**Product: pedal-loaded spring pitching machine**

**Who and why**
- Youth coaches and parents need steady pitches and fly balls on fields without power.
- One adult loads it by foot and releases it by hand.

**Must throw**
- Baseballs: 73 to 75 mm, 145 g, adjustable from 30 to 45 mph.
- Softballs: 97 mm, 190 g, adjustable from 20 to 40 mph.
- At least eight repeatable speeds.
- Level pitches and fly balls. All settings change without tools.

**Effort and safety**
- Foot force at top speed: 300 N at most.
- Release force: 50 N at most, with one hand.
- The pedal bears a heavy tread of 500 N.
- The releasing hand stays out of the path of moving parts.
- If the foot slips off, the pedal must not end in a hard blow, at any speed.

**Size and mass**
- 7 kg at most.
- Feet within 900 x 650 mm.
- Ships flat: no part longer than 650 mm.

**Where it works**
- Outdoors on uneven grass and hard ground, in sun and rain.
- On soft ground it is pinned down with M10 stakes, which the customer has.

**Life**
- 100,000 pitches at any speed.

**Business**
- 4,000 a year.
- A middle-priced product: cost matters, but it must feel solid beside motor-driven machines.
- The maker is a small tube and sheet-metal shop. Simple moulds and single-stroke dies are affordable; progressive dies are not.

**Design reasoning**

**What the ball asks of the spring**

A baseball at 45 mph (20.1 m/s) carries 29 J, and a softball at 40 mph carries 30 J. The arm takes its share too, so I assume that 60% of the spring's work reaches the ball. That asks for at least 51 J at the top setting. The other load cases are a 500 N tread on the pedal, and a foot that slips off while the arm is held.

**Catch first, load afterwards**

The coach could pull the arm back against a spring anchored to the frame. At top speed that means up to 40 N·m, or about 145 N at the arm's tip, with a hand on a loaded arm. I reverse the order. The spring hangs between the arm's short end and the pedal. The coach lays the arm back while the pedal is up, which takes about 40 N at the tip at most. He traps the tip under a catch and only then treads. The pedal ends on the bottom tube, so every pitch at one setting gets the same stretch.

**Fourteen holes, not a screw**

Speed depends on how far the spring is stretched: 129 mm at the slow end and 339 mm at the fast end. An M10 adjusting screw would need 210 / 1.5 = 140 turns between them. Instead the spring's bracket is pinned to one of fourteen holes in a pedal rail, from 115 to 440 mm from the pivot at 25 mm pitch.

The spring is 3.2 mm wire, 28.5 mm outside, with 50 active turns: 1.32 N/mm. In the last hole it pulls 1.32 x 339 = 450 N. Until it lines up with the arm it gives up ½ x 1.32 x (339² - 151²) = 61 J. The foot bar, 463 mm from the pivot, then needs about 250 N. The close-wound coils' initial tension comes on top and has yet to be added to these sums.

**A spring beside the arm**

In the arm's own plane the pull would be free of twist. In the fastest hole, though, the coils would run at least 3 mm into the root of the trough. So the spring runs 38 mm to one side, between arm and frame. The price is a twist of 450 x 0.038 = 17 N·m, which the crossed ribs of the arm's mounting are meant to take; their stress over the full life has to be worked out.

**Three feet and a treading coach**

Four feet rock on grass, so there are three. The tread is beside the frame, about 90 mm from its plane. A front leg reaching 228 mm to both sides would put the tipping line at 91 mm, right under the foot. On the coach's side it reaches 400 mm, which moves the line out to 159 mm. At 344 mm the line would lie at 137 mm, and the last 15 mm of the tread outside it. Two 11 mm holes take the stakes.

A one-piece bottom beam would be about 770 mm long and would not fit the carton. The frame therefore parts at the posts, the back leg and the front leg. Short pieces of 25 x 2 tube, welded into the 28.6 x 1.5 tube, enter the next piece by 57.5 mm, and M6 bolts cross them. They need no end-forming tool. The front leg has a welded stub and an M8 bolt.

**An arm that holds two sizes of ball**

The arm is a folded trough of 2.5 mm 5052 aluminium. Its inner edges stand 39 mm apart, so both balls roll on two lines, clear of the floor. A nylon ramp at the tip spins the ball and also gives the catch its hold.

The root is the hard place. The two mounting screws are 35 mm apart, so the cocked arm's 34 N·m in the fastest hole (450 N on a lever of 76 mm) puts about 1 kN on each. Small nuts would press this into the middle of the floor. Heavy washers, 17 mm across on an 18 mm flat, and two ribs under the trough lead it to the bends. The mounting, in glass-filled nylon, turns on a steel sleeve 1 mm longer than its hub, so the pivot bolt can be tight while the arm runs free. The spring itself brakes the arm's overrun.

**A catch that the hand slides away**

The catch pad sits on the handle, 33 mm in front of its axis. The arm pushes it with 34 / 0.272 = 125 N, which turns the handle towards release with about 4 N·m. Release is therefore light, but the coach must hold the grip forward until he means to throw, with up to 16 N by estimate. If his hand slips, the arm throws, so a self-closing latch must hold the handle until that hand frees it. This need is missed so far: the latch's place, its spring and its share of the 50 N have to be worked out. Rubber washers at the pivot keep the unloaded handle where it is left. A shield stands between hand and arm.

Two holes in the handle, a trim screw with 5 mm of travel either way and a ball stop with 14 marks set the height. Knobs, a thumb screw and a clipped pin make every setting tool-free.

**Made by a tube shop**

- **Frame:** S235 tube, sawn, coped, jig-drilled, MIG-welded and powder-coated. The top frame is draw-bent at one radius of 70 mm.
- **Pedal and handle:** S355 square tube, 16 mm and 20 mm. The setting rail meets the foot bar in a mitre and the plain rail has a square end, so swapped rails show in the jig.
- **Sheet:** the arm and the stainless pointer are laser-cut and folded. The bracket's cheeks come from a single-stroke die.
- **Mouldings:** glass-filled nylon for the loaded pieces, acetal for the catch pad and polypropylene for the shield, with draft on most walls, and the thick pieces cored.
- **Rubber:** leg tips and grip are compression-moulded; washers are cut on a steel-rule die.

Bolts, lock nuts, inserts, plugs, the pedal's rubber buffer and the setting pin are bought. The pivots use M10 bolts, 140, 120 and 110 mm long.

**Order of assembly**

The pivot tube is welded into the front post first. The frame's jig then takes the post by that tube, so it goes in only one way up. After coating, the frame is pushed together and bolted, then come the pedal and the complete handle. The built-up arm follows. The spring goes on last, while it is nearly slack, and is pinned to the rail.

**Check against the brief**

- **Baseball speed:** to be tested. 60% of 61 J gives 50 mph, and the slowest hole gives about 21.
- **Softball speed:** to be tested. The top is at about 44 mph. At the bottom, 20 mph asks for ½ x 0.19 x 8.94² / 0.6 = 12.7 J from the spring, and a rail that began at 190 mm would give about 23 mph. So three more holes lie nearer the pivot. The nearest gives ½ x 1.32 x (129² - 5²) = 11 J, or about 19 mph, and keeps to 20 mph until 69% of the work reaches the ball.
- **Steps and tool-free settings:** met in number, with 14 speeds for the eight asked, and all set without tools; how well each speed repeats is to be tested.
- **Level pitches and fly balls:** to be tested.
- **Foot force:** not yet shown to keep to 300 N. It is 250 N, or about 260 N with the fly-ball catch, before initial tension and the spring rate's tolerance. If these add over 40 N, the coils must be wound with less tension.
- **Release force:** to be tested; I expect under 40 N, latch aside.
- **500 N tread:** met by calculation. Trodden at its outer end, the foot bar sees 500 x 0.188 - 250 x 0.036 = 85 N·m at the setting rail, or 241 MPa in S355, and the bottom tube about 110 MPa in S235. The tread ends at 152 mm, inside the tipping line at 137 x 400 / 344 = 159 mm.
- **Hand clear of the arm:** the shield separates them; to be tested with users.
- **Slipped foot:** missed in all but the slowest holes; at 215 mm the spring already gives ½ x 1.32 x (178² - 46²) = 20 J. At worst, with the fly-ball catch, the spring is stretched 347 mm with the pedal down and 146 mm with it up. It throws the pedal up with ½ x 1.32 x (347² - 146²) = 65 J, and the buffer takes about 17 J at half its height. The foot must be lifted gently. A slip leaves no time for that: a damper on the pedal's rise must take the other 65 - 17 = 48 J, and will slow reloading.
- **Mass:** to be checked. The model comes to 6.0 kg by estimate, of which the frame tubes are 2.6; that leaves 1.0 for the latch, the damper and the heavier spring.
- **Feet:** met, 795 x 636 mm within 900 x 650.
- **Packing:** met; the front leg is longest, 636 mm with its tips, of 650 allowed.
- **Stakes:** met; the front leg's 11 mm holes pass M10.
- **Weather:** to be tested. Steel is coated, plated or stainless.
- **100,000 pitches:** missed by the spring, whose wire sees 8 x 450 x 25.3 / (π x 3.2³) = 885 MPa in the last hole. A much larger coil does not fit the 38 mm between frame and arm, so the spring is renewed each season. To last, it needs thicker wire in a larger coil, worked out for the full life and clear of the spacer, with the setting rail, arm and handle moved out to make room. The twist will grow, and the mounting must bear it. Its small eyes must be formed as drawn, since full loops would open. The arm's root is to be tested.
- **Cost:** not costed; parts, labour and tooling must be priced for 4,000 a year. Users have yet to judge whether it feels solid.

One tight spot remains. In the fastest hole, with the fly-ball catch, the trim fully down and the pedal up, the spring just touches the arm's spacer. The pedal's upper stop must sit lower, so that the coils clear it.

The model that follows doesn't yet have the latch, the damper and the lasting spring; all three hold up its release.

design.py (build123d, millimetres) builds the pieces and their assembly, and ends with product, the parts list, where each made piece names the folder of its shop programs. Its other words: bodies: what moves as one, the first standing still; joins: how the copies of a body hold; joints: a tree, each at 0 in the pose drawn; after: joints that move first; holds_by: the pair that keeps a setting, or hand, or load; stops: copies that meet at the end of a range; springs: their two ends; order: each copy with the way it comes from, and how far; show: about six seconds of the product at work; in_place: wound, tied or threaded where it sits; carries: the load of its use; yearly: how many are made in a year; spec: the ratings, loads, sizes and flows of such a product; turn: leaves its place by turning. Part 1 of 2:

FILE: design.py
"""Pedal-loaded spring pitching machine. It throws toward +x; the coach stands on the +y side."""
from math import asin, atan2, cos, degrees, hypot, radians, sin, sqrt, tan

from build123d import *


ORIGIN, X, Y, Z = Vector(0, 0, 0), Vector(1, 0, 0), Vector(0, 1, 0), Vector(0, 0, 1)
STANDING, HANGING = (Align.CENTER, Align.CENTER, Align.MIN), (Align.CENTER, Align.CENTER, Align.MAX)
DRAFT, PLAY, STRETCH = 1, 0.3, 1  # draft of mouldings, running clearance, interference of rubber on tube

# Frame, from where the axes of front post and bottom tube cross
TUBE, WALL, SPIGOT, SPIGOT_WALL = 28.6, 1.5, 25, 2
SPAN, HEIGHT, BEND_R, ARM_X, HANDLE_X = 520, 380, 70, -102, -423
POST_TOP, POST_FOOT, BOTTOM_L, BACK_LEG_L = 180, -20, 539, 228
SPIGOT_IN, SPIGOT_OUT, SPIGOT_HOLE, SEAM = 35, 60, 30, 2.5
DROP, STUB_TOP, LEG_BOLT_Z = 55, 28, 12
LEG_NEAR, LEG_FAR, STAKE_IN = 228, 400, 42  # the far end keeps the whole tread inside the tipping line
TIP_D, TIP_L, TIP_FLOOR, TIP_RIM = 37, 33, 4, 1.5
PEDAL_Z, PIVOT_TUBE, PIVOT_TUBE_L = 40, 16, 55
SPACER_BACK = 16.5  # the spacers run through the top frame, the handle's this far
BUFFER_X, BUFFER_D, BUFFER_H, BUFFER_STUD = -378, 30, 40, 20
RIVET_D, RIVET_L, RIVET_FLANGE = 11, 14, 1.5
CUSHION_X, CUSHION_L, CUSHION_T, CUSHION_WRAP = -455, 32, 1.5, 270
M6_HOLE, M8_HOLE, M10_HOLE, STAKE_HOLE, TUBE_HOLE = 6.6, 8.4, 10.3, 11, PIVOT_TUBE + 0.2

# Pedal, from its pivot
RAIL, RAIL_R, RAIL_Y, RAIL_NOSE = 16, 2.5, 36, 16
PEDAL_L, FOOT_BAR_L, PEDAL_RISE = 471, 196, 8.3
MITRE = 45  # between setting rail and foot bar: each rail fits its own place only
SETTINGS = [115 + 25 * k for k in range(14)]
SETTING = SETTINGS[6]
STRIP_W, STRIP_L, STRIP_T, STRIP_R = 11, 122, 0.8, 2

# Handle, from its pivot
BAR, BAR_R, HANDLE_L, HANDLE_HEEL, HANDLE_RISE = 20, 3, 418, 16, 41.6
HANDLE_Y = -70  # the plane in which it swings
CATCH_HOLES = (86, 61)  # for pitches, for fly balls
JOURNAL_D = 13  # a bush over the bolt's thread, flush with the handle
RUBBER_D, RUBBER_BORE, RUBBER_T = 31.8, 9.5, 3  # 70 Shore A
RUBBER_SQUEEZE = 0.7  # set and taken up by the lock nut; the coach keeps up to 16 N forward on the grip against the loaded catch
GRIP_L, GRIP_FLOOR = 108, 4
SHIELD_AT, SHIELD_ANGLE, SHIELD_BAR_L, SHIELD_HOLES = 305, 60, 150, (87, 130)
SHIELD_L, SHIELD_R, SHIELD_H, SHIELD_WALL, SHIELD_SEAT = 182, 61, 68, 2.5, 3.2
RIBS, RIB_X, RIB_FROM, RIB_STEP = (90, 110, 120, 125, 173), 5, 28, 11  # lengths, start, degrees from the crown
BEAD_R, BEAD_H, RIM_W, PANEL_X = 2, 0.8, 7, 142
BLOCK_L, BLOCK_W, BLOCK_H, FORK_W, TRIM_OUT = 51, 30, 16, BAR + 0.8, 33
KNOB_R, KNOB_H, KNOB_HUB, KNOB_GAP, TRIM_BOLT = 18, 21, 12, 5, 60
PAD_D, PAD_FLOOR, PAD_DOME = 30, 3.5, 120
INSERT_HOLE, INSERT_KNURL, INSERT_L = 10.2, 11, 12
TRIM_SPRING_D, TRIM_WIRE, TRIM_FREE = 12, 1.2, 24

# Arm, from its pivot; z points to the back of the trough
ARM_Y, ARM_RISE, ARM_ROOT, ARM_END, ARM_CORNER = -74, 49.5, -60, 265, 8
ARM_T, ARM_BACK, ARM_FLAT, ARM_FOLD, ARM_SIDE = 2.5, 33, 18, 65, 19
ARM_FLOOR = ARM_BACK - ARM_T
MOUNT_Y, MOUNT_W, MOUNT_R, CRANK, MOUNT_HOLES = -4, 48, 11, 112, (-15, -50)
ARM_WASHER_D, ARM_WASHER_T = 17, 3  # DIN 7349: they lead the mounting bolts' pull out to the trough's bends
BOSS_ROOT, BOSS_TIP, CRANK_HOLE, EYE_GAP, NUT_SINK, HEAD_SEAT = 19, 15, 8.2, 6, 8, -5
SLEEVE_BORE, SLEEVE_D, SLEEVE_L, SLEEVE_CHAMFER = 14, 13.7, MOUNT_W + 1, 0.3
RAMP_BOLT, RAMP_FOOT, RAMP_END, RAMP_W, RAMP_H, RAMP_SEAT, RAMP_TOE, RAMP_SKIN = 248, -39, 33, 24, 42.5, 4, 11.5, 3
RAMP_RELIEF = 4  # the end falls away behind the nose, so the catch lets go at once
TICKS = [41 + 8 * k for k in range(14)]
TICK = TICKS[3]
TICK_AT, TICK_L, TICK_W = 14.5, 7, 0.9
PEG_X, PEG_D, PEG_HOLE, STOP_FOOT, BALL_SEAT = 8, 4, 4.3, 3.5, 25
STOP_SLOT = (TICKS[0] - 3, TICKS[-1] + PEG_X + PEG_D / 2)  # ends at the ball stop's screw and peg
POINTER_T, POINTER_W, POINTER_FLAT, POINTER_SIDE = 1, 8, ARM_FLAT + 0.8, 21
POINTER_R, POINTER_SEAT, WINDOW_W = 3, 13, 3

SPRING_Y = -RAIL_Y  # over the rail and beside the arm, not in a slot of the mounting, so that it runs straight at every setting
SPRING_D, SPRING_WIRE = 28.5, 3.2  # wire EN 10270-1 DH, wound 3 mm oversize against set; a wear part, renewed each season
SPRING_TURNS, CONE_TURNS, EYE_BORE, EYE_L = 53, 3, 10.5, 18
SPRING_FREE = (SPRING_TURNS + 1) * SPRING_WIRE + 2 * EYE_L
BRACKET_L, BRACKET_T = 32, 3
BRACKET_CORNERS = [(-11.5, -11, 10), (11.5, -11, 10), (15, BRACKET_L + 8, 6), (-15, BRACKET_L + 8, 6)]  # x, y, radius
BUSH_D, BUSH_L, PIN_L, PIN_HOLE, CLIP_AT, CLIP_HANG = 10, RAIL + 2, 30, 1.6, 26.8, 60

# ISO fasteners by thread
FLATS, HEAD, NUT = {6: 10, 8: 13, 10: 16}, {6: 4, 8: 5.3, 10: 6.4}, {6: 5.2, 8: 6.8, 10: 8.4}
PITCH, WASHER, SPLIT = {6: 1, 8: 1.25, 10: 1.5}, {6: 1.6, 8: 1.6, 10: 2}, {6: 1.6, 8: 2, 10: 2.2}
FENDER, THIN_NUT = 2.5, 4

# Worked out from the sizes above
EAR = sqrt(WALL * (TUBE - WALL))  # a coped end is sawn this far short of the axis that it meets
STUB_EAR = sqrt((TUBE / 2) ** 2 - (SPIGOT / 2 - SPIGOT_WALL) ** 2)
TOP_LEG = HEIGHT - POST_TOP - SEAM
POST_BOLT_Z, BACK_BOLT_X = POST_TOP + SPIGOT_HOLE, SPIGOT_HOLE - BOTTOM_L - SEAM
HANDLE_SIDE = BAR / 2 + RUBBER_T - RUBBER_SQUEEZE
ARM_SPACER = -ARM_Y - MOUNT_Y - SLEEVE_L / 2 - WASHER[10]
HANDLE_SPACER = -HANDLE_Y - HANDLE_SIDE - FENDER
SPACER_L = HANDLE_SPACER + SPACER_BACK
EYE_Y, NUT_SEAT = SPRING_Y - ARM_Y, MOUNT_Y - MOUNT_W / 2 + NUT_SINK  # from the arm's plane
BOSS_L = EYE_Y - EYE_GAP / 2 - WASHER[8] - MOUNT_Y - MOUNT_W / 2
BAR_DROP = SHIELD_SEAT + BAR / 2
BAR_START = (BAR / 2 - BAR_DROP * cos(radians(SHIELD_ANGLE))) / sin(radians(SHIELD_ANGLE))
PAD_NUT_Z = BLOCK_H / 2 + KNOB_GAP + KNOB_HUB - TRIM_BOLT - 0.5
TRIM_SPRING_L = -BLOCK_H / 2 - PAD_NUT_Z - NUT[8] - THIN_NUT

# Cross holes and copes: diameter, centre, direction
TOP_FRAME_HOLES = [(TUBE_HOLE, X * (x + SPAN / 2), Y) for x in (ARM_X, HANDLE_X)]
TOP_FRAME_HOLES += [(M6_HOLE, Vector(s * SPAN / 2, 0, POST_BOLT_Z - HEIGHT), X * -s) for s in (1, -1)]
FRONT_POST_HOLES = [(TUBE_HOLE, Z * PEDAL_Z, Y), (M8_HOLE, Z * LEG_BOLT_Z, Y)]
REAR_POST_HOLES = [(TUBE, ORIGIN, X)]
BOTTOM_TUBE_HOLES = [(TUBE, ORIGIN, Z), (M6_HOLE, X * BACK_BOLT_X, Y)]
SPIGOT_HOLES = [(M6_HOLE, Z * SPIGOT_HOLE, X)]
FRONT_LEG_HOLES = [(STAKE_HOLE, Y * y, -Z) for y in (STAKE_IN - LEG_NEAR, LEG_FAR - STAKE_IN)]  # for M10 ground stakes
STUB_HOLES = [(TUBE, ORIGIN, Y), (M8_HOLE, Z * (DROP + LEG_BOLT_Z), Y)]
PLAIN_RAIL_HOLES = [(M10_HOLE, ORIGIN, Y)]
SETTING_RAIL_HOLES = PLAIN_RAIL_HOLES + [(M6_HOLE, X * -x, Y) for x in SETTINGS]
HANDLE_HOLES = [(JOURNAL_D + PLAY, ORIGIN, Y)] + [(M8_HOLE, X * x, -Z) for x in CATCH_HOLES]
SHIELD_BAR_HOLES = [(M6_HOLE, X * x, -Z) for x in SHIELD_HOLES]
BRACKET_HOLES = [(6 + PLAY, Y * y, Z) for y in (0, BRACKET_L)]

# Holes through the lower wall only
RIVET_HOLES = [(RIVET_D, Vector(BUFFER_X + SPAN / 2, 0, (WALL - TUBE) / 2), Z)]
ACCESS_HOLES = [(13, Vector(x, 0, (WALL - BAR) / 2), Z) for x in SHIELD_HOLES]

# Places. The frame leans back until all three tips stand on the floor.
NEAR, FAR, FORE, AFT, DOWN = Rot(90, 0, 0), Rot(-90, 0, 0), Rot(0, 90, 0), Rot(0, -90, 0), Rot(180, 0, 0)
BACK_END = BOTTOM_L + SEAM + BACK_LEG_L
FRAME = Pos(Z=TIP_D / 2) * Rot(Y=-degrees(atan2(DROP, BACK_END))) * Pos(Z=DROP)
PEDAL = FRAME * Pos(Z=PEDAL_Z) * Rot(Y=PEDAL_RISE)
FRONT_PIVOT, REAR_PIVOT = FRAME * Pos(ARM_X, 0, HEIGHT), FRAME * Pos(HANDLE_X, 0, HEIGHT)
ARM = FRONT_PIVOT * Pos(Y=ARM_Y) * Rot(Y=-ARM_RISE)
HANDLE = REAR_PIVOT * Pos(Y=HANDLE_Y) * Rot(Y=-HANDLE_RISE)
SHIELD = HANDLE * Pos(X=SHIELD_AT) * Rot(Y=SHIELD_ANGLE)
CATCH = HANDLE * Pos(X=CATCH_HOLES[0]) * FORE
TRIM = CATCH * Pos(X=TRIM_OUT)
BALL_STOP = ARM * Pos(TICK, 0, ARM_FLOOR)
ANCHOR = PEDAL * Pos(-SETTING, SPRING_Y)
PIN = ANCHOR * Rot(Y=CLIP_HANG) * FAR
PULL = (ARM * Pos(-CRANK, EYE_Y)).position - ANCHOR.position
BRACKET = Pos(ANCHOR.position) * Rot(Y=degrees(atan2(PULL.X, PULL.Z)))
LOWER_EYE, UPPER_EYE = BRACKET_L - (BUSH_D + SPRING_WIRE) / 2, PULL.length + (BUSH_D + SPRING_WIRE) / 2  # each hooked round a smooth bush
SPRING, SPRING_L = BRACKET * Pos(Z=LOWER_EYE), UPPER_EYE - LOWER_EYE


def ring(outside, bore):
    Circle(outside / 2)
    Circle(bore / 2, mode=Mode.SUBTRACT)


def hexagon(flats, rotation=0):
    RegularPolygon(flats / 2, 6, major_radius=False, rotation=rotation)


def cross_drill(holes, across=TUBE):
    for d, centre, way in holes:
        with Locations(Plane(centre, z_dir=way)):
            Cylinder(d / 2, 3 * across, mode=Mode.SUBTRACT)


def round_tube(way, start, end, holes=(), d=TUBE, wall=WALL):
    with BuildPart() as tube:
        with BuildSketch(Plane(way * start, z_dir=way)):
            ring(d, d - 2 * wall)
        extrude(amount=end - start)
        cross_drill(holes)
    return tube.part


def square_tube(side, corner, start, end, holes=()):
    with BuildPart() as tube:
        with BuildSketch(Plane.YZ.offset(start)):
            RectangleRounded(side, side, corner)
            offset(amount=-WALL, mode=Mode.SUBTRACT)
        extrude(amount=end - start)
        cross_drill(holes)
    return tube.part


# Frame


def make_top_frame():
    with BuildPart() as frame:
        with BuildLine(Plane.XZ):
            FilletPolyline((SPAN / 2, -TOP_LEG), (SPAN / 2, 0), (-SPAN / 2, 0), (-SPAN / 2, -TOP_LEG), radius=BEND_R)
        with BuildSketch(Plane((SPAN / 2, 0, -TOP_LEG))):
            ring(TUBE, TUBE - 2 * WALL)
        sweep()
        cross_drill(TOP_FRAME_HOLES)
        cross_drill(RIVET_HOLES, WALL)
    return frame.part


def make_front_post():
    return round_tube(Z, POST_FOOT, POST_TOP, FRONT_POST_HOLES)


def make_rear_post():
    return round_tube(Z, EAR, POST_TOP, REAR_POST_HOLES)


def make_bottom_tube():
    return round_tube(X, -BOTTOM_L, -EAR, BOTTOM_TUBE_HOLES)


def make_spigot():
    return round_tube(Z, -SPIGOT_IN, SPIGOT_OUT, SPIGOT_HOLES, SPIGOT, SPIGOT_WALL)  # welded in for a swaged end


def make_back_leg():
    return round_tube(X, 0, BACK_LEG_L)


def make_front_leg():
    return round_tube(Y, -LEG_NEAR, LEG_FAR, FRONT_LEG_HOLES)


def make_stub():
    return round_tube(Z, STUB_EAR, DROP + STUB_TOP, STUB_HOLES, SPIGOT, SPIGOT_WALL)


def make_pivot_tube(length=PIVOT_TUBE_L):
    return round_tube(Y, -length / 2, length / 2, d=PIVOT_TUBE, wall=(PIVOT_TUBE - M10_HOLE) / 2)


def make_spacer():
    return make_pivot_tube(SPACER_L)  # one piece for arm and handle; stops in the welding jig set its near end


def make_leg_tip():
    flutes, flute_r, flute_depth = 10, 2, 0.7
    with BuildPart() as tip:
        with BuildSketch(Plane.XY.offset(-TIP_FLOOR)):
            Circle(TIP_D / 2)
        extrude(amount=TIP_L)
        fillet(tip.edges().sort_by(Axis.Z)[0], TIP_FLOOR)
        fillet(tip.edges().sort_by(Axis.Z)[-1], TIP_RIM)
        with BuildSketch():
            Circle((TUBE - STRETCH) / 2)  # stretches over the tube
        extrude(amount=TIP_L, mode=Mode.SUBTRACT)
        with PolarLocations(TIP_D / 2 + flute_r - flute_depth, flutes, start_angle=180 / flutes):
            Cylinder(flute_r, 2 * TIP_L, mode=Mode.SUBTRACT)
    return tip.part


def make_cushion():
    with BuildPart() as cushion:
        with BuildSketch(Plane.XZ.rotated((-CUSHION_WRAP / 2, 0, 0))):
            with Locations((0, (TUBE + CUSHION_T) / 2)):
                Rectangle(CUSHION_L, CUSHION_T)
        revolve(axis=Axis.X, revolution_arc=CUSHION_WRAP)
    return cushion.part


# Pedal and spring


def make_setting_rail():
    with BuildPart() as rail:
        add(square_tube(RAIL, RAIL_R, -PEDAL_L, RAIL_NOSE, SETTING_RAIL_HOLES))
        split(bisect_by=Plane(Pos(X=RAIL / 2 - PEDAL_L) * Rot(Z=-MITRE) * FORE))
    return rail.part


def make_plain_rail():
    return square_tube(RAIL, RAIL_R, RAIL - PEDAL_L, RAIL_NOSE, PLAIN_RAIL_HOLES)


def make_foot_bar():
    with BuildPart() as bar:
        add(square_tube(RAIL, RAIL_R, 0, FOOT_BAR_L))
        split(bisect_by=Plane(Pos(X=RAIL / 2) * Rot(Z=MITRE) * FORE))
    return bar.part


def make_traction_strip():
    with BuildPart() as strip:
        with BuildSketch():
            RectangleRounded(STRIP_W, STRIP_L, STRIP_R)
        extrude(amount=STRIP_T)  # the grit on the tape
    return strip.part


def make_bracket():
    """One of two cheeks that straddle the rail, bolted tight on the bush in the spring's eye."""
    with BuildPart() as bracket:
        with BuildSketch() as outline:
            Polygon(*[(x, y) for x, y, _ in BRACKET_CORNERS], align=None)
            for x, y, radius in BRACKET_CORNERS:
                fillet(outline.vertices().sort_by_distance((x, y))[0], radius)
        extrude(amount=BRACKET_T)
        cross_drill(BRACKET_HOLES)
    return bracket.part


def make_main_spring():
    """Close-wound, with coned ends: the small eyes bear the full pull."""
    with BuildPart() as spring:
        with BuildSketch(Plane.XZ):
            with Locations((0, (EYE_L + SPRING_WIRE / 2) / 2)):
                SlotOverall(EYE_L + 1.5 * SPRING_WIRE, EYE_BORE + 2 * SPRING_WIRE, rotation=90)
            offset(amount=-SPRING_WIRE, mode=Mode.SUBTRACT)
        extrude(amount=SPRING_WIRE / 2, both=True)
        fillet(spring.edges().filter_by(Plane.XZ), 0.45 * SPRING_WIRE)
        split(bisect_by=Plane.XY)  # the eye ends at its wire's centre
        with BuildSketch(Plane.XZ):
            outside = [(EYE_BORE / 2 + SPRING_WIRE, EYE_L), (SPRING_D / 2, EYE_L + CONE_TURNS * SPRING_WIRE), (SPRING_D / 2, SPRING_L / 2)]
            Polygon(*outside, *[(r - SPRING_WIRE, z) for r, z in outside[::-1]], align=None)
        revolve(axis=Axis.Z)
        mirror(about=Plane.XY.offset(SPRING_L / 2))
    return spring.part


# Handle


def make_handle():
    return square_tube(BAR, BAR_R, -HANDLE_HEEL, HANDLE_L, HANDLE_HOLES)


def make_shield_bar():
    with BuildPart() as bar:
        add(square_tube(BAR, BAR_R, -BAR, SHIELD_BAR_L, SHIELD_BAR_HOLES))
        cross_drill(ACCESS_HOLES, WALL)
        split(bisect_by=Plane(Pos(X=BAR_START) * Rot(Y=180 - SHIELD_ANGLE)))
    return bar.part


def arch(radius):
    """The shield's outline across x: a round crown on sides that flare by 3 degrees."""
    y, z = radius * cos(radians(3)), radius * sin(radians(3)) - SHIELD_R
    foot = y + (SHIELD_H + z) * tan(radians(3))
    with BuildSketch(Plane.YZ) as outline:
        with BuildLine():
            ThreePointArc((y, z), (0, radius - SHIELD_R), (-y, z))
            Polyline((-y, z), (-foot, -SHIELD_H), (foot, -SHIELD_H), (y, z))
        make_face()
    return outline.sketch


def make_shield():
    with BuildPart() as room:
        extrude(arch(SHIELD_R - SHIELD_WALL), SHIELD_L)
        split(bisect_by=Plane.XY.offset(-SHIELD_SEAT), keep=Keep.BOTTOM)  # flat seat for the bar
    with BuildPart() as shield:
        extrude(arch(SHIELD_R), SHIELD_L)
        for k, length in enumerate(RIBS):
            with BuildSketch(Plane.YZ.offset(RIB_X)) as rib:  # the long lower flank draws from the mould
                with Locations(Pos(Y=-SHIELD_R) * Rot(Z=-RIB_FROM - k * RIB_STEP) * Pos(Y=SHIELD_R)):
                    Polygon((-2.5, -1), (8, -1), (0, 1.2), align=None)
                fillet(rib.vertices().sort_by_distance((0, -SHIELD_R))[-1], 2)
                mirror(about=Plane.YZ)
            extrude(amount=length, dir=X)
        for x in (0, SHIELD_L - RIM_W):  # raised rims
            extrude(Pos(X=x) * arch(SHIELD_R + BEAD_H), RIM_W)
        reach = RIB_FROM + (len(RIBS) - 1) * RIB_STEP
        with BuildSketch(Pos(PANEL_X, 0, -SHIELD_R) * Rot(X=90 - reach) * Pos(Y=SHIELD_R + BEAD_H - BEAD_R)):
            Circle(BEAD_R)  # a bead that frames the label's panel, down to the last rib
        revolve(axis=Axis((0, 0, -SHIELD_R), X), revolution_arc=2 * reach)
        with BuildSketch(Plane.XY.offset(-SHIELD_H)):
            Rectangle(SHIELD_L, 3 * SHIELD_R, align=(Align.MIN, Align.CENTER))
        extrude(amount=2 * SHIELD_H, taper=DRAFT, mode=Mode.INTERSECT)
        add(room.part, mode=Mode.SUBTRACT)
        with Locations([(x, 0, 0) for x in SHIELD_HOLES]):  # collars round the nuts
            Cone(9.2, 8.6, 4)
            Cone(6.8, 7, 2, align=STANDING, mode=Mode.SUBTRACT)
            Hole(M6_HOLE / 2)
        with BuildSketch():
            RectangleRounded(28, BAR + 2, 2)  # notch for the handle
        extrude(amount=2 * SHIELD_SEAT, both=True, mode=Mode.SUBTRACT)
    return shield.part


def make_grip():
    radius, collar, groove_pitch, rows = 16, 10, 18, 6
    with BuildPart() as grip:
        with BuildSketch(Plane.XZ):
            with BuildLine():
                end = [(0, 0), (radius - 1.5, 0), (radius, 2), (radius, collar - 3), (radius - 1, collar)]
                Polyline(*end[::-1], *[(r, GRIP_L - z) for r, z in end])
                SagittaArc(end[-1], (radius - 1, GRIP_L - collar), -0.8)
            make_face()
            with Locations([(radius + 0.2, z) for z in (collar / 2, GRIP_L - collar / 2)]):
                Circle(1, mode=Mode.SUBTRACT)  # ring grooves
        revolve(axis=Axis.Z)
        for row in range(rows):  # cross grooves, staggered from row to row
            with BuildSketch(Plane.XZ.rotated((0, 0, (row + 0.5) * 360 / rows))):
                with Locations((radius, GRIP_L / 2 + (-1) ** row * groove_pitch / 4)):
                    with GridLocations(0, groove_pitch, 1, 4):
                        Circle(1)
            revolve(axis=Axis.Z, revolution_arc=360 / rows, mode=Mode.SUBTRACT)
        with Locations((0, 0, GRIP_L / 2)):
            with PolarLocations(radius + 0.3, rows, start_angle=180 / rows):
                Box(2, 2, GRIP_L - 2.5 * collar, rotation=(0, 0, 45), mode=Mode.SUBTRACT)  # long grooves
        with BuildSketch():
            RectangleRounded(BAR - STRETCH, BAR - STRETCH, BAR_R - STRETCH / 2)  # stretches over the handle
        extrude(amount=GRIP_L - GRIP_FLOOR, mode=Mode.SUBTRACT)
        Hole(1.5)  # vent
    return grip.part


def make_rubber_washer():
    return make_washer(RUBBER_BORE, RUBBER_D, RUBBER_T)

def make_catch_block():
    """x runs forward from the handle's axis, z along the handle."""
    wall, pockets = 2.5, ((17.5, 9, 3.8), (26, 4, 7), (34.5, 9, 3.8), (45, 8, 11.5))  # place, length, width
    underside = Plane.XY.offset(-BLOCK_H / 2)
    with BuildPart() as block:
        with BuildSketch(underside):
            RectangleRounded(BLOCK_L, BLOCK_W, 2, align=(Align.MIN, Align.CENTER))
        extrude(amount=BLOCK_H, taper=DRAFT)
        with BuildSketch(underside):
            Rectangle(BAR, FORK_W)
        extrude(amount=BLOCK_H, mode=Mode.SUBTRACT)
        with BuildSketch(underside.offset(BLOCK_H)):
            for x, length, width in pockets:
                with Locations((x, (BLOCK_W - width) / 2 - wall)):
                    RectangleRounded(length, width, 1.5)
            mirror(about=Plane.XZ)
        extrude(amount=wall - BLOCK_H, dir=Z, taper=DRAFT, mode=Mode.SUBTRACT)
        fillet(block.edges(Select.LAST).group_by(Axis.Z)[0], 0.8)
        for seat, depth in ((Pos(TRIM_OUT, 0, -BLOCK_H / 2), INSERT_L), (Pos(X=BAR / 2) * FORE, INSERT_L + 2)):  # for the heat-set inserts
            with Locations(seat):
                Cone(INSERT_HOLE / 2, INSERT_HOLE / 2 - 0.1, depth, align=STANDING, mode=Mode.SUBTRACT)
        cross_drill([(M8_HOLE, X * TRIM_OUT, Z)])  # leaves a shoulder for the catch's load
    return block.part


def make_knob():
    """Moulded round the head of an M8 bolt that bears at z = 0."""
    lobes, waist, scoop = 3, 10, 31
    with BuildPart() as knob:
        with BuildSketch() as head:
            Circle(KNOB_R)
            with PolarLocations(waist + scoop, lobes, start_angle=180 / lobes):
                Circle(scoop, mode=Mode.SUBTRACT)
            fillet(head.vertices(), 3)
        extrude(amount=KNOB_H - KNOB_HUB, taper=DRAFT)
        fillet(knob.edges().group_by(Axis.Z)[-1], 1.5)
        Cone(8, 8.5, KNOB_HUB, align=HANGING)
        with BuildSketch():
            with PolarLocations(waist + 2.4, lobes):
                Circle(3)  # coring
        extrude(amount=6, taper=DRAFT, mode=Mode.SUBTRACT)
        fillet(knob.edges(Select.LAST).group_by(Axis.Z)[-1], 0.8)
        add(make_bolt(8, TRIM_BOLT), mode=Mode.SUBTRACT)
    return knob.part


def make_catch_pad():
    """A ribbed button moulded round an M8 nut that stands on z = 0; it is domed, so that the arm's tip can't turn it."""
    wall, hub, ribs = 2.5, 19, 6
    with BuildPart() as pad:
        with Locations((0, 0, NUT[8])):
            Cone(PAD_D / 2 - 0.3, PAD_D / 2, NUT[8] + 2 * PAD_FLOOR, align=HANGING)
        with Locations((0, 0, PAD_DOME - PAD_FLOOR)):
            Sphere(PAD_DOME, mode=Mode.INTERSECT)
        fillet(pad.edges().filter_by(lambda e: e.is_closed).sort_by(Axis.Z)[0], wall)
        with BuildSketch(Plane.XY.offset(NUT[8])) as coring:
            ring(PAD_D - 2 * wall, hub)
            with PolarLocations(hub / 2, ribs):
                Rectangle(PAD_D - hub, 2, mode=Mode.SUBTRACT)
            fillet(coring.vertices(), 0.8)
        extrude(amount=-NUT[8], taper=DRAFT, mode=Mode.SUBTRACT)
        add(hex_body(8, NUT[8]), mode=Mode.SUBTRACT)
    return pad.part


# Arm


def side_plane(flat, radius):
    """The outside of a trough's +y side, beyond a bend of that outer radius; the bends' axes lie at z = 0."""
    return Pos(Y=flat / 2) * Rot(X=-ARM_FOLD) * Pos(Z=radius)


def make_arm():
    length, middle, radius = ARM_END - ARM_ROOT, (ARM_END + ARM_ROOT) / 2, 2 * ARM_T
    with BuildPart() as arm:
        with BuildSketch(side_plane(ARM_FLAT, radius)) as side:
            with Locations((middle, ARM_SIDE / 2)):
                Rectangle(length, ARM_SIDE)
            fillet(side.vertices().group_by(Axis.X)[-1].sort_by(Axis.Y)[-1], ARM_CORNER)
        extrude(amount=-ARM_T)
        revolve(arm.faces().sort_by(Axis.Z)[-1], Axis((0, ARM_FLAT / 2, 0), X), ARM_FOLD)
        mirror(about=Plane.XZ)
        with BuildSketch(Plane.XY.offset(radius)):
            with Locations((middle, 0)):
                Rectangle(length, ARM_FLAT)
            with Locations([(x, 0) for x in (*MOUNT_HOLES, RAMP_BOLT)]):
                Circle(M6_HOLE / 2, mode=Mode.SUBTRACT)
            with Locations((sum(STOP_SLOT) / 2, 0)):
                SlotOverall(STOP_SLOT[1] - STOP_SLOT[0], M6_HOLE, mode=Mode.SUBTRACT)
        extrude(amount=-ARM_T)
        with BuildSketch(Rot(Z=180) * side_plane(ARM_FLAT, radius)):
            with Locations([(-x, TICK_AT) for x in TICKS]):
                Rectangle(TICK_W, TICK_L)
        extrude(amount=-0.3, mode=Mode.SUBTRACT)
    return arm.part


def make_pointer():
    """A saddle over the arm's back; the scale is read through its window."""
    radius = 2 * ARM_T + POINTER_T
    with BuildPart() as pointer:
        with BuildSketch(side_plane(POINTER_FLAT, radius)) as side:
            Rectangle(POINTER_W, POINTER_SIDE, align=(Align.CENTER, Align.MIN))
            fillet(side.vertices().group_by(Axis.Y)[-1], POINTER_R)
            with Locations((0, TICK_AT)):
                SlotOverall(TICK_L, WINDOW_W, rotation=90, mode=Mode.SUBTRACT)
        extrude(amount=-POINTER_T)
        revolve(pointer.faces().sort_by(Axis.Z)[-1], Axis((0, POINTER_FLAT / 2, 0), X), ARM_FOLD)
        mirror(about=Plane.XZ)
        with BuildSketch(Plane.XY.offset(radius)):
            Rectangle(POINTER_W, POINTER_FLAT)
            with Locations((PEG_X / 2, 0)):
                SlotCenterToCenter(PEG_X, POINTER_SEAT)
            Circle(M6_HOLE / 2, mode=Mode.SUBTRACT)
            with Locations((PEG_X, 0)):
                Circle(PEG_HOLE / 2, mode=Mode.SUBTRACT)
        extrude(amount=-POINTER_T)
    return pointer.part


def nut_pocket():
    with BuildPart() as pocket:
        with BuildSketch(Pos(-CRANK, NUT_SEAT) * NEAR):
            hexagon(FLATS[8] + 0.2)  # the spring bolt's nut lies sunk
        extrude(amount=NUT_SINK, taper=-DRAFT)
    return pocket.part


def make_mounting():
    """A full hub at the origin, the spring bolt's boss at x = -CRANK; cored from the arm's side."""
    wall, rib, pillar, grooves, groove_w, cross_x, cross_angle = 3, 2.5, 8.4, 4, 7, -76, 40
    saddle_x, saddle_l = -34.5, 42
    hub, barrel, inside = SLEEVE_BORE / 2 + wall, BOSS_TIP / 2, MOUNT_W - 2 * wall
    with BuildPart() as mounting:
        with BuildSketch(Plane.XZ.offset(-MOUNT_Y)):
            with Locations((-CRANK / 2, 0)):
                SlotCenterToCenter(CRANK, 2 * MOUNT_R)
        extrude(amount=MOUNT_W / 2, both=True)
        with BuildSketch():  # both ends are cored down to a barrel round their bolt
            with Locations((0, MOUNT_Y)):
                Rectangle(hub - rib, inside, align=(Align.MAX, Align.CENTER))
            with Locations((barrel - rib - CRANK, 0)):
                with GridLocations(0, groove_w + rib, 1, grooves):
                    Rectangle(2 * MOUNT_R, groove_w, align=(Align.MAX, Align.CENTER))
        extrude(amount=MOUNT_R, both=True, taper=-DRAFT, mode=Mode.SUBTRACT)
        with Locations(Pos(Y=MOUNT_Y) * FAR):
            Cylinder(hub, MOUNT_W)
        with Locations(Pos(-CRANK, MOUNT_Y + MOUNT_W / 2) * FAR):
            Cylinder(barrel, MOUNT_W, align=HANGING)
            Cone(BOSS_ROOT / 2, barrel, BOSS_L, align=STANDING)
        with BuildSketch(Plane.XY.offset(MOUNT_R)) as cells:
            with Locations((-hub, MOUNT_Y)):
                Rectangle(CRANK - hub - barrel, inside, align=(Align.MAX, Align.CENTER))
            with Locations((cross_x, MOUNT_Y)):  # crossed ribs take the spring's twist
                for side in (1, -1):
                    Rectangle(CRANK, rib, side * cross_angle, mode=Mode.SUBTRACT)
            with Locations((MOUNT_HOLES[1], 0)):
                Rectangle(rib, CRANK, mode=Mode.SUBTRACT)
            fillet(cells.vertices(), 1)
        extrude(amount=wall - 2 * MOUNT_R, taper=DRAFT, mode=Mode.SUBTRACT)
        with BuildSketch(Plane.XY.offset(ARM_FLOOR)):  # a saddle of two ribs bears the trough's floor beside its bends
            with Locations((saddle_x, 0)):
                with GridLocations(0, ARM_FLAT - rib, 1, 2):
                    SlotOverall(saddle_l, rib)
        extrude(amount=wall - MOUNT_R - ARM_FLOOR, taper=-DRAFT / 2)
        with Locations([(x, 0, -MOUNT_R) for x in MOUNT_HOLES]):  # pillars under the trough's floor
            Cone(pillar, pillar - 0.7, MOUNT_R + ARM_FLOOR, align=STANDING)
            Cone(M6_HOLE / 2, M6_HOLE / 2 + 0.4, MOUNT_R + ARM_FLOOR, align=STANDING, mode=Mode.SUBTRACT)
        with BuildSketch(Plane.XY.offset(-MOUNT_R)):  # the screws' heads lie sunk
            with Locations([(x, 0) for x in MOUNT_HOLES]):
                Circle(6 + PLAY)
        extrude(amount=MOUNT_R + HEAD_SEAT, taper=DRAFT, mode=Mode.SUBTRACT)
        add(nut_pocket(), mode=Mode.SUBTRACT)
        cross_drill([(SLEEVE_BORE, ORIGIN, Y), (CRANK_HOLE, X * -CRANK, Y)])
    return mounting.part


def make_sleeve():
    with BuildPart() as sleeve:  # the arm turns on it
        with BuildSketch():
            ring(SLEEVE_D, M10_HOLE)
        extrude(amount=SLEEVE_L)
        chamfer(sleeve.edges().filter_by(GeomType.CIRCLE).group_by(SortBy.RADIUS)[-1], SLEEVE_CHAMFER)
    return sleeve.part


def head_slot():
    """Takes the head of the tip's bolt from the side, which leaves the ramp's face closed."""
    with BuildPart() as slot:
        with BuildSketch(Plane.XZ.offset(RAMP_SKIN - RAMP_W / 2)):
            half = FLATS[6] / 2 + 0.1
            roof = [(x, RAMP_TOE - RAMP_SKIN + (x - RAMP_FOOT) * (RAMP_H - RAMP_TOE) / (RAMP_END - RAMP_FOOT)) for x in (half, -half)]
            Polygon((-half, RAMP_SEAT), (half, RAMP_SEAT), *roof, align=None)
        extrude(amount=2 * RAMP_W, taper=-DRAFT / 2)
    return slot.part


def make_arm_tip():
    """The ramp that spins the ball and that the catch holds; it stands on the trough's floor, its bolt at the origin."""
    rib, cell_w, cells = 2.6, 6.5, ((-29.5, 12.5), (-14, 12.5), (12, 8.5), (23, 8.5))  # place, length
    with BuildPart() as wedge:
        with BuildSketch(Plane.XZ) as side:
            Polygon((RAMP_FOOT, 0), (RAMP_END - RAMP_RELIEF, 0), (RAMP_END, RAMP_H), (RAMP_FOOT, RAMP_TOE), align=None)
            fillet(side.vertices().sort_by(Axis.Y)[-1], 6)
        extrude(amount=RAMP_W, both=True)
    with BuildPart() as pockets:  # from the back, blind under the ramp's face
        with BuildSketch(Plane.XY.offset(RAMP_H)):
            for x, length in cells:
                with Locations((x, 0)):
                    with GridLocations(0, cell_w + rib, 1, 2):
                        RectangleRounded(length, cell_w, 1.2)
        extrude(amount=-RAMP_H, taper=-DRAFT / 2)
        add(Pos(Z=-RAMP_SKIN) * wedge.part, mode=Mode.INTERSECT)
    with BuildPart() as tip:
        with BuildSketch(Plane(((RAMP_FOOT + RAMP_END) / 2, 0, RAMP_SEAT))):
            RectangleRounded(RAMP_END - RAMP_FOOT - 1, RAMP_W, 6)
        extrude(amount=RAMP_H, both=True, taper=DRAFT)
        with BuildSketch(Plane.YZ):
            Polygon((-ARM_FLAT / 2, 0), (ARM_FLAT / 2, 0), (40, RAMP_H), (-40, RAMP_H), align=None)  # keys into the trough
        extrude(amount=-RAMP_FOOT, both=True, mode=Mode.INTERSECT)
        add(wedge.part, mode=Mode.INTERSECT)
        add([pockets.part, head_slot()], mode=Mode.SUBTRACT)
        with BuildSketch(Plane((0, -RAMP_W / 2, 0))):
            SlotCenterToCenter(RAMP_W, 6 + PLAY, rotation=90)
        extrude(amount=RAMP_SEAT, taper=DRAFT, mode=Mode.SUBTRACT)
    return tip.part


def make_ball_stop():
    """A tub on the trough's floor whose dished rim holds either ball to a slope of 13 degrees; its peg passes the slot and carries the pointer."""
    heel, lip, wall, height, seat_h, dish = 8, 13, 3, 18, 14.7, 55
    with BuildPart() as stop:
        with BuildSketch(Plane((-heel, 0, 0))):
            RectangleRounded(heel + BALL_SEAT + lip, ARM_FLAT, 4, align=(Align.MIN, Align.CENTER))
        extrude(amount=height, taper=DRAFT)
        with BuildSketch(Plane.XY.offset(STOP_FOOT)):
            hexagon(FLATS[6] + 0.2)
            with Locations((heel, 0)):
                RectangleRounded(BALL_SEAT + lip - wall - heel, ARM_FLAT - 2 * wall, 1.5, align=(Align.MIN, Align.CENTER))
        extrude(amount=height, taper=-DRAFT, mode=Mode.SUBTRACT)
        with Locations(Pos(BALL_SEAT, 0, seat_h + dish) * AFT):
            Sphere(dish, mode=Mode.SUBTRACT)
        with Locations((PEG_X, 0, 0)):
            Cylinder(PEG_D / 2, ARM_T + POINTER_T - 0.2, align=HANGING)
        Hole(M6_HOLE / 2)
    return stop.part


# Bought parts


def hex_body(d, height):
    with BuildPart() as body:
        Cylinder(FLATS[d] * 0.6, height, align=STANDING)
        chamfer(body.edges().filter_by(GeomType.CIRCLE), FLATS[d] * 0.09)
        with BuildSketch():
            hexagon(FLATS[d])
        extrude(amount=height, mode=Mode.INTERSECT)
    return body.part


def make_bolt(d, length):
    with BuildPart() as bolt:
        add(hex_body(d, HEAD[d]))
        Cylinder(d / 2, length, align=HANGING)
        chamfer(bolt.edges().sort_by(Axis.Z)[0], 0.6)
    return bolt.part


def make_nut(d, height):
    with BuildPart() as nut:
        add(hex_body(d, height))
        Hole(d / 2)
    return nut.part


def make_lock_nut(d):
    with BuildPart() as nut:
        add(hex_body(d, NUT[d]))
        with Locations((0, 0, NUT[d] + 0.15 * d)):
            Cone(0.47 * FLATS[d], 0.4 * FLATS[d], 0.3 * d)
        Hole(d / 2)
    return nut.part


def make_acorn_nut():
    with BuildPart() as nut:
        Cylinder(4.75, 12, align=STANDING)
        fillet(nut.edges().sort_by(Axis.Z)[-1], 4.5)
        add(hex_body(6, 4.8))
        Hole(3, 7.2)
    return nut.part


def make_clevis_pin():
    with BuildPart() as pin:
        Cylinder(5, 2, align=STANDING)
        Cylinder(3, PIN_L, align=HANGING)
        chamfer(pin.edges().sort_by(Axis.Z)[0], 1)
        cross_drill([(PIN_HOLE, Z * -CLIP_AT, X)])
    return pin.part


def make_clip():
    with BuildPart() as clip:
        with BuildLine():
            FilletPolyline((-11, 0), (19, 0), (19, 8), (12, 8), (6, 1.4), (0, 4.1), (-6, 1.4), (-11, 5), radius=2.5)
        with BuildSketch(Plane.YZ.offset(-11)):
            Circle(0.75)
        sweep()
    return clip.part


def make_pan_screw(length):
    with BuildPart() as screw:
        Cylinder(6, 4.6, align=STANDING)
        fillet(screw.edges().sort_by(Axis.Z)[-1], 2.4)
        Cylinder(3, length, align=HANGING)
        with Locations(Pos(Z=4.6), Pos(Z=4.6) * Rot(Z=90)):
            Box(6.5, 1.2, 5, mode=Mode.SUBTRACT)
    return screw.part


def make_thumb_screw():
    with BuildPart() as screw:
        Cylinder(12, 5, align=STANDING)  # the knurl
        chamfer(screw.edges().filter_by(GeomType.CIRCLE), 0.5)
        Cylinder(3, 16, align=HANGING)
    return screw.part


def make_washer(bore, outside, thickness):
    return round_tube(Z, 0, thickness, d=outside, wall=(outside - bore) / 2)


def make_trim_spring():
    return round_tube(Z, 0, TRIM_SPRING_L, d=TRIM_SPRING_D, wall=TRIM_WIRE)


def make_rivet_nut():
    with BuildPart() as nut:
        Cylinder(7.5, RIVET_FLANGE, align=STANDING)
        Cylinder(RIVET_D / 2, RIVET_L, align=HANGING)  # its bulge behind the wall
        Hole(4)
    return nut.part


def make_buffer():
    with BuildPart() as buffer:
        Cylinder(BUFFER_D / 2, BUFFER_H, align=STANDING)
        Cylinder(4, BUFFER_STUD, align=HANGING)
    return buffer.part


def make_plug(side, corner):
    with BuildPart() as plug:
        with BuildSketch():
            RectangleRounded(side, side, corner)
        extrude(amount=2)
        chamfer(plug.edges().group_by(Axis.Z)[-1], 1)
        with BuildSketch():
            RectangleRounded(side, side, corner)
            offset(amount=0.04 - WALL)  # its ribs, 1 oversize, as they lie folded in the tube
            offset(amount=-1.5, mode=Mode.SUBTRACT)
        extrude(amount=-9)
    return plug.part


if __name__ == "__main__":
    spigot = Pos(X=(TUBE - SPIGOT) / 2 - WALL) * make_spigot()  # welded as it lies in the jig, on the wall of its tube
    spacer, leg_tip, knob, rubber_washer, bracket = make_spacer(), make_leg_tip(), make_knob(), make_rubber_washer(), make_bracket()
    washer = {d: make_washer(bore, 2 * d, WASHER[d]) for d, bore in ((6, 6.4), (8, 8.4), (10, 10.5))}
    lock_nut = {d: make_lock_nut(d) for d in NUT}
    lock_washer = {d: make_washer(d + 0.2, outside, SPLIT[d]) for d, outside in ((6, 11.8), (8, 14.8), (10, 18.1))}
    fender, insert = make_washer(10.5, 30, FENDER), round_tube(Z, -INSERT_L, 0, d=INSERT_HOLE, wall=(INSERT_HOLE - 8) / 2)
    rail_plug, handle_plug = make_plug(RAIL, RAIL_R), make_plug(BAR, BAR_R)

    # Cross bolts of the frame: z points from the tube's axis to the head
    cross = [FRAME * Pos(Z=POST_BOLT_Z) * FORE, FRAME * Pos(-SPAN, 0, POST_BOLT_Z) * AFT, FRAME * Pos(X=BACK_BOLT_X) * NEAR]
    leg_bolt = FRAME * Pos(Z=LEG_BOLT_Z) * NEAR
    foot_bar = PEDAL * Pos(RAIL / 2 - PEDAL_L, -RAIL_Y - RAIL / 2) * Rot(Z=90)
    pedal_side = RAIL_Y + RAIL / 2
    hub, crank = ARM * Pos(Y=MOUNT_Y), ARM * Pos(X=-CRANK)
    rivet = FRAME * Pos(BUFFER_X, 0, HEIGHT - TUBE / 2) * DOWN
    bush, bracket_side = BRACKET * Pos(Z=BRACKET_L), BUSH_L / 2 + BRACKET_T

    assembly = Compound(children=[
        FRAME * make_bottom_tube(),  # Bottom tube-1
        FRAME * make_front_post(),  # Front post-1
        FRAME * Pos(X=-SPAN) * make_rear_post(),  # Rear post-1
        FRAME * Pos(Z=PEDAL_Z) * make_pivot_tube(),  # Pivot tube-1
        *[FRAME * Pos(x, 0, POST_TOP) * spigot for x in (0, -SPAN)],  # Spigot
        FRAME * Pos(X=-BOTTOM_L - SEAM) * FORE * Rot(Z=90) * spigot,  # Spigot-3
        FRAME * Pos(X=-BACK_END) * make_back_leg(),  # Back leg-1
        FRAME * Pos(Z=-DROP) * make_front_leg(),  # Front leg-1
        FRAME * Pos(Z=-DROP) * make_stub(),  # Stub-1
        FRAME * Pos(-SPAN / 2, 0, HEIGHT) * make_top_frame(),  # Top frame-1
        FRONT_PIVOT * Pos(Y=SPACER_L / 2 - ARM_SPACER) * spacer,  # Arm spacer-1
        REAR_PIVOT * Pos(Y=SPACER_L / 2 - HANDLE_SPACER) * spacer,  # Handle spacer-1
        rivet * make_rivet_nut(),  # Rivet nut-1
        rivet * Pos(Z=RIVET_FLANGE) * make_buffer(),  # Buffer-1
        FRAME * Pos(0, -LEG_NEAR, -DROP) * FAR * Rot(Z=90) * leg_tip,  # Leg tip-1
        FRAME * Pos(0, LEG_FAR, -DROP) * NEAR * Rot(Z=90) * leg_tip,  # Leg tip-2
        FRAME * Pos(X=-BACK_END) * FORE * leg_tip,  # Leg tip-3
        FRAME * Pos(X=CUSHION_X) * make_cushion(),  # Cushion-1
        *[at * Pos(Z=TUBE / 2 + WASHER[6]) * make_bolt(6, 40) for at in cross],  # Frame bolt
        *[at * side * Pos(Z=TUBE / 2) * washer[6] for side in (Pos(), DOWN) for at in cross],  # Frame washer
        *[at * DOWN * Pos(Z=TUBE / 2 + WASHER[6]) * lock_nut[6] for at in cross],  # Frame nut
        leg_bolt * Pos(Z=TUBE / 2 + WASHER[8]) * make_bolt(8, 45),  # Leg bolt-1
        *[leg_bolt * side * Pos(Z=TUBE / 2) * washer[8] for side in (Pos(), DOWN)],  # Leg washer
        leg_bolt * DOWN * Pos(Z=TUBE / 2 + WASHER[8]) * lock_nut[8],  # Leg nut-1

        PEDAL * Pos(Y=-RAIL_Y) * make_setting_rail(),  # Setting rail-1
        PEDAL * Pos(Y=RAIL_Y) * make_plain_rail(),  # Plain rail-1
        foot_bar * make_foot_bar(),  # Foot bar-1
        foot_bar * Pos(FOOT_BAR_L - STRIP_L / 2 - 1, 0, RAIL / 2) * Rot(Z=90) * make_traction_strip(),  # Traction strip-1
        *[PEDAL * Pos(RAIL_NOSE, y) * FORE * rail_plug for y in (-RAIL_Y, RAIL_Y)],  # Rail plug
        foot_bar * Pos(X=FOOT_BAR_L) * FORE * rail_plug,  # Rail plug-3
        PEDAL * FAR * Pos(Z=pedal_side + WASHER[10]) * make_bolt(10, 110),  # Pedal bolt-1
        PEDAL * FAR * Pos(Z=pedal_side) * washer[10],  # Pivot washer-1
        PEDAL * NEAR * Pos(Z=pedal_side) * fender,  # Fender washer-1
        PEDAL * NEAR * Pos(Z=pedal_side + FENDER) * washer[10],  # Pivot washer-2
        PEDAL * NEAR * Pos(Z=pedal_side + FENDER + WASHER[10]) * lock_washer[10],  # Lock washer-1
        PEDAL * NEAR * Pos(Z=pedal_side + FENDER + WASHER[10] + SPLIT[10]) * lock_nut[10],  # Pivot nut-1

        REAR_PIVOT * FAR * Pos(Z=SPACER_BACK + WASHER[10]) * make_bolt(10, 120),  # Handle bolt-1
        REAR_PIVOT * FAR * Pos(Z=SPACER_BACK) * washer[10],  # Pivot washer-3
        HANDLE * NEAR * Pos(Z=-BAR / 2) * make_washer(10.2, JOURNAL_D, BAR),  # Journal-1
        *[HANDLE * side * Pos(Z=HANDLE_SIDE) * fender for side in (FAR, NEAR)],  # Fender washer
        *[HANDLE * side * Pos(Z=HANDLE_SIDE - RUBBER_T) * rubber_washer for side in (FAR, NEAR)],  # Rubber washer

        HANDLE * NEAR * Pos(Z=HANDLE_SIDE + FENDER) * lock_washer[10],  # Lock washer-2
        HANDLE * NEAR * Pos(Z=HANDLE_SIDE + FENDER + SPLIT[10]) * lock_nut[10],  # Pivot nut-2
        HANDLE * make_handle(),  # Handle-1
        *[end * handle_plug for end in (HANDLE * Pos(X=-HANDLE_HEEL) * AFT, SHIELD * Pos(SHIELD_BAR_L, 0, -BAR_DROP) * FORE)],  # Handle plug
        HANDLE * Pos(X=HANDLE_L + GRIP_FLOOR - GRIP_L) * FORE * make_grip(),  # Grip-1
        SHIELD * Pos(Z=-BAR_DROP) * make_shield_bar(),  # Shield bar-1
        SHIELD * make_shield(),  # Shield-1
        *[SHIELD * Pos(x, 0, -SHIELD_SEAT - WALL) * DOWN * make_pan_screw(12) for x in SHIELD_HOLES],  # Shield screw
        *[SHIELD * Pos(X=x) * lock_washer[6] for x in SHIELD_HOLES],  # Shield washer
        *[SHIELD * Pos(x, 0, SPLIT[6]) * make_acorn_nut() for x in SHIELD_HOLES],  # Acorn nut
        CATCH * make_catch_block(),  # Catch block-1
        CATCH * Pos(X=BAR / 2) * AFT * insert,  # Insert-1
        TRIM * Pos(Z=-BLOCK_H / 2) * DOWN * insert,  # Insert-2
        CATCH * AFT * Pos(Z=BAR / 2) * lock_washer[8],  # Knob washer-1
        CATCH * AFT * Pos(Z=BAR / 2 + SPLIT[8] + KNOB_HUB) * knob,  # Knob-1
        CATCH * AFT * Pos(Z=BAR / 2 + SPLIT[8] + KNOB_HUB) * make_bolt(8, 45),  # Height screw-1
        TRIM * Pos(Z=BLOCK_H / 2 + KNOB_GAP + KNOB_HUB) * knob,  # Knob-2
        TRIM * Pos(Z=BLOCK_H / 2 + KNOB_GAP + KNOB_HUB) * make_bolt(8, TRIM_BOLT),  # Trim screw-1
        TRIM * Pos(Z=-BLOCK_H / 2 - TRIM_SPRING_L) * make_trim_spring(),  # Trim spring-1
        TRIM * Pos(Z=PAD_NUT_Z + NUT[8]) * make_nut(8, THIN_NUT),  # Jam nut-1
        TRIM * Pos(Z=PAD_NUT_Z) * make_nut(8, NUT[8]),  # Pad nut-1
        TRIM * Pos(Z=PAD_NUT_Z) * make_catch_pad(),  # Catch pad-1

        FRONT_PIVOT * FAR * Pos(Z=SPACER_L - ARM_SPACER + WASHER[10]) * make_bolt(10, 140),  # Arm bolt-1
        FRONT_PIVOT * FAR * Pos(Z=SPACER_L - ARM_SPACER) * washer[10],  # Pivot washer-4
        *[hub * side * Pos(Z=SLEEVE_L / 2) * washer[10] for side in (FAR, NEAR)],  # Pivot washer
        hub * NEAR * Pos(Z=-SLEEVE_L / 2) * make_sleeve(),  # Sleeve-1
        hub * NEAR * Pos(Z=SLEEVE_L / 2 + WASHER[10]) * lock_nut[10],  # Pivot nut-3
        ARM * make_mounting(),  # Mounting-1
        ARM * Pos(Z=ARM_FLOOR - ARM_T) * make_arm(),  # Arm-1
        ARM * Pos(RAMP_BOLT, 0, ARM_FLOOR) * DOWN * make_arm_tip(),  # Arm tip-1
        *[ARM * Pos(x, 0, HEAD_SEAT) * DOWN * make_pan_screw(50) for x in MOUNT_HOLES],  # Mounting bolt
        ARM * Pos(RAMP_BOLT, 0, ARM_FLOOR - RAMP_SEAT) * DOWN * Rot(Z=30) * make_bolt(6, 16),  # Tip bolt-1
        *[ARM * Pos(x, 0, ARM_BACK) * make_washer(6.4, ARM_WASHER_D, ARM_WASHER_T) for x in MOUNT_HOLES],  # Arm washer
        *[ARM * Pos(x, 0, ARM_BACK + ARM_WASHER_T) * lock_nut[6] for x in MOUNT_HOLES],  # Arm nut
        ARM * Pos(RAMP_BOLT, 0, ARM_BACK) * lock_nut[6],  # Arm nut-3
        BALL_STOP * DOWN * make_ball_stop(),  # Ball stop-1
        BALL_STOP * DOWN * Pos(Z=STOP_FOOT) * make_nut(6, NUT[6]),  # Stop nut-1
        BALL_STOP * Pos(Z=-ARM_T) * make_pointer(),  # Pointer-1
        BALL_STOP * Pos(Z=ARM_T + POINTER_T) * make_thumb_screw(),  # Thumb screw-1

        crank * FAR * Pos(Z=EYE_Y + EYE_GAP / 2) * make_bolt(8, 70),  # Spring bolt-1
        crank * FAR * Pos(Z=EYE_Y - EYE_GAP / 2) * make_washer(8.2, BUSH_D, EYE_GAP),  # Crank bush-1
        crank * FAR * Pos(Z=EYE_Y - EYE_GAP / 2 - WASHER[8]) * washer[8],  # Crank washer-1
        crank * Pos(Y=NUT_SEAT) * NEAR * lock_nut[8],  # Crank nut-1
        SPRING * make_main_spring(),  # Main spring-1
        *[BRACKET * NEAR * Pos(Z=z) * bracket for z in (BUSH_L / 2, -bracket_side)],  # Bracket
        bush * NEAR * Pos(Z=-BUSH_L / 2) * make_washer(6.2, BUSH_D, BUSH_L),  # Bush-1
        bush * FAR * Pos(Z=bracket_side) * make_bolt(6, 35),  # Bracket bolt-1
        bush * NEAR * Pos(Z=bracket_side) * lock_nut[6],  # Bracket nut-1
        PIN * Pos(Z=bracket_side + PLAY) * make_clevis_pin(),  # Setting pin-1
        ANCHOR * NEAR * Pos(Z=bracket_side) * washer[6],  # Setting washer-1
        PIN * Pos(Z=bracket_side + PLAY - CLIP_AT) * make_clip(),  # Setting clip-1
    ])


def point(place, x=0, y=0, z=0):
    return (place * Pos(x, y, z)).position


def way(place, direction):
    return point(place, *direction) - point(place)


def copies(name, *numbers):
    return [f"{name}-{n}" for n in numbers]


def put(direction, travel, *steps):
    """Steps of assembly, one after the other from the same side."""
    return [{"put": [step] if isinstance(step, str) else step, "from": direction, "travel": travel} for step in steps]


def group(name, first, *steps):
    return {"group": name, "steps": [{"put": [first]}, *sum(steps, [])]}


def made(material, finish, *names, folder=None):
    return {name: {"folder": folder or name.lower().replace(" ", "_"), "material": material, "finish": finish} for name in names}


def bought(standard, *names, **more):
    return {name: {"bought": standard, **more} for name in names}


def thread(male, d, start, end):
    return [{"male": male, "d": d, "pitch": PITCH[d], "from": Z * start, "to": Z * end}]


def pivot_bolt(name, d, length):
    """ISO 4014: the plain shank takes the bending and the wear."""
    threaded = 2 * d + (12 if length > 125 else 6)
    return bought(f"hexagon bolt ISO 4014 M{d}x{length} 8.8", name, threads=thread(True, d, threaded - length, -length), **ZINC)


def pedal_meets(z, side):
    """The pedal's angle at which the foot bar's upper (1) or lower (-1) corner reaches the height z in the frame."""
    reach, rise = PEDAL_L - RAIL_R, side * (RAIL / 2 - RAIL_R)
    return PEDAL_RISE - degrees(asin((z - side * RAIL_R - PEDAL_Z) / hypot(reach, rise)) - atan2(rise, reach))


ZINC, BLACK = {"material": "steel", "finish": "zinc steel"}, {"material": "LDPE", "finish": "black plastic"}
PEDAL_UP, PEDAL_DOWN = pedal_meets(HEIGHT - TUBE / 2 - RIVET_FLANGE - BUFFER_H, 1), pedal_meets(TUBE / 2 + CUSHION_T, -1)
TRIM_TURN = 360 * KNOB_GAP / PITCH[8]
COCKED, LOWEST, OVERRUN = 125.4, 132, -130  # the arm under the catch in its two holes, and braked by its spring in hole 14 after a throw without a ball
CAUGHT, RELEASED, LAID_BACK = 30, 65, 209.6  # the handle
UP, AHEAD, ALONG, BACK = way(FRAME, Z), way(FRAME, X), way(HANDLE, X), way(ARM, Z)

product = {
    "name": "Pedal-loaded spring pitching machine",
    "yearly": 4000,
    "pieces": {
        **made("mild steel S235", "black paint", "Top frame", "Front post", "Rear post", "Bottom tube", "Pivot tube",
               "Spigot", "Back leg", "Front leg", "Stub", "Bracket"),
        **made("mild steel S235", "black paint", "Arm spacer", "Handle spacer", folder="spacer"),
        **made("structural steel S355", "black paint", "Setting rail", "Plain rail", "Foot bar", "Handle", "Shield bar"),
        **made("mild steel S235", "zinc steel", "Sleeve"),
        **made("spring steel", "zinc steel", "Main spring", "Trim spring"),
        **made("stainless steel 304", "stainless steel", "Pointer"),
        **made("aluminium 5052-H32", "#d8302a paint", "Arm"),
        **made("PP", "#e0203a plastic", "Shield"),  # a UV-stabilised grade
        **made("PA6-GF30", "black plastic", "Mounting", "Catch block", "Knob", "Ball stop", "Arm tip"),
        **made("acetal (POM)", "black plastic", "Catch pad"),
        **made("rubber EPDM", "black rubber", "Leg tip", "Grip", "Rubber washer", "Cushion"),
        **made("PVC", "dark grey plastic", "Traction strip"),  # grit tape on PVC film
        **pivot_bolt("Arm bolt", 10, 140),  # drawn to 15 N m, which the sleeve bears
        **pivot_bolt("Handle bolt", 10, 120),
        **pivot_bolt("Pedal bolt", 10, 110),  # its lock nut is set to leave the pedal free
        **pivot_bolt("Spring bolt", 8, 70),  # drawn to 6 N m on its bush, which leaves the spring's eye free
        **bought(f"ISO4017 M8x{TRIM_BOLT}", "Trim screw"),
        **bought("ISO4017 M8x45", "Leg bolt", "Height screw"),
        **bought("ISO4017 M6x40", "Frame bolt"),
        **bought("ISO4017 M6x35", "Bracket bolt"),
        **bought("ISO4017 M6x16", "Tip bolt"),
        **bought("ISO7045 M6x50", "Mounting bolt"),  # drawn to 3 N m
        **bought("ISO7045 M6x12", "Shield screw"),
        **bought("ISO7040 M10", "Pivot nut"),
        **bought("ISO7040 M8", "Leg nut", "Crank nut"),
        **bought("ISO7040 M6", "Frame nut", "Arm nut", "Bracket nut"),
        **bought("ISO4032 M6", "Stop nut"),
        **bought("ISO4032 M8", "Pad nut"),
        **bought("ISO4035 M8", "Jam nut"),
        **bought("DIN1587 M6", "Acorn nut"),
        **bought(f"clevis pin ISO 2341 B 6x{PIN_L}", "Setting pin", **ZINC),
        **bought("R-clip for a 6 mm pin, wire 1.5", "Setting clip", material="spring steel", finish="zinc steel", flexible=True),
        **bought("flat knurled thumb screw DIN 653 M6x16", "Thumb screw", threads=thread(True, 6, 0, -16), **ZINC),
        **bought(f"round spacer for M6, {BUSH_D} x {BUSH_L}", "Bush", **ZINC),
        **bought(f"round spacer for M8, {BUSH_D} x {EYE_GAP}", "Crank bush", **ZINC),
        **bought(f"round spacer for M10, {JOURNAL_D} x {BAR}", "Journal", **ZINC),
        **bought("blind rivet nut M8", "Rivet nut", threads=thread(False, 8, -4, -RIVET_L), **ZINC),
        **bought(f"rubber buffer {BUFFER_D} x {BUFFER_H}, steel stud M8 x {BUFFER_STUD} with locking patch", "Buffer", threads=thread(True, 8, 0, -BUFFER_STUD),
                 material="rubber NR", finish="black rubber"),
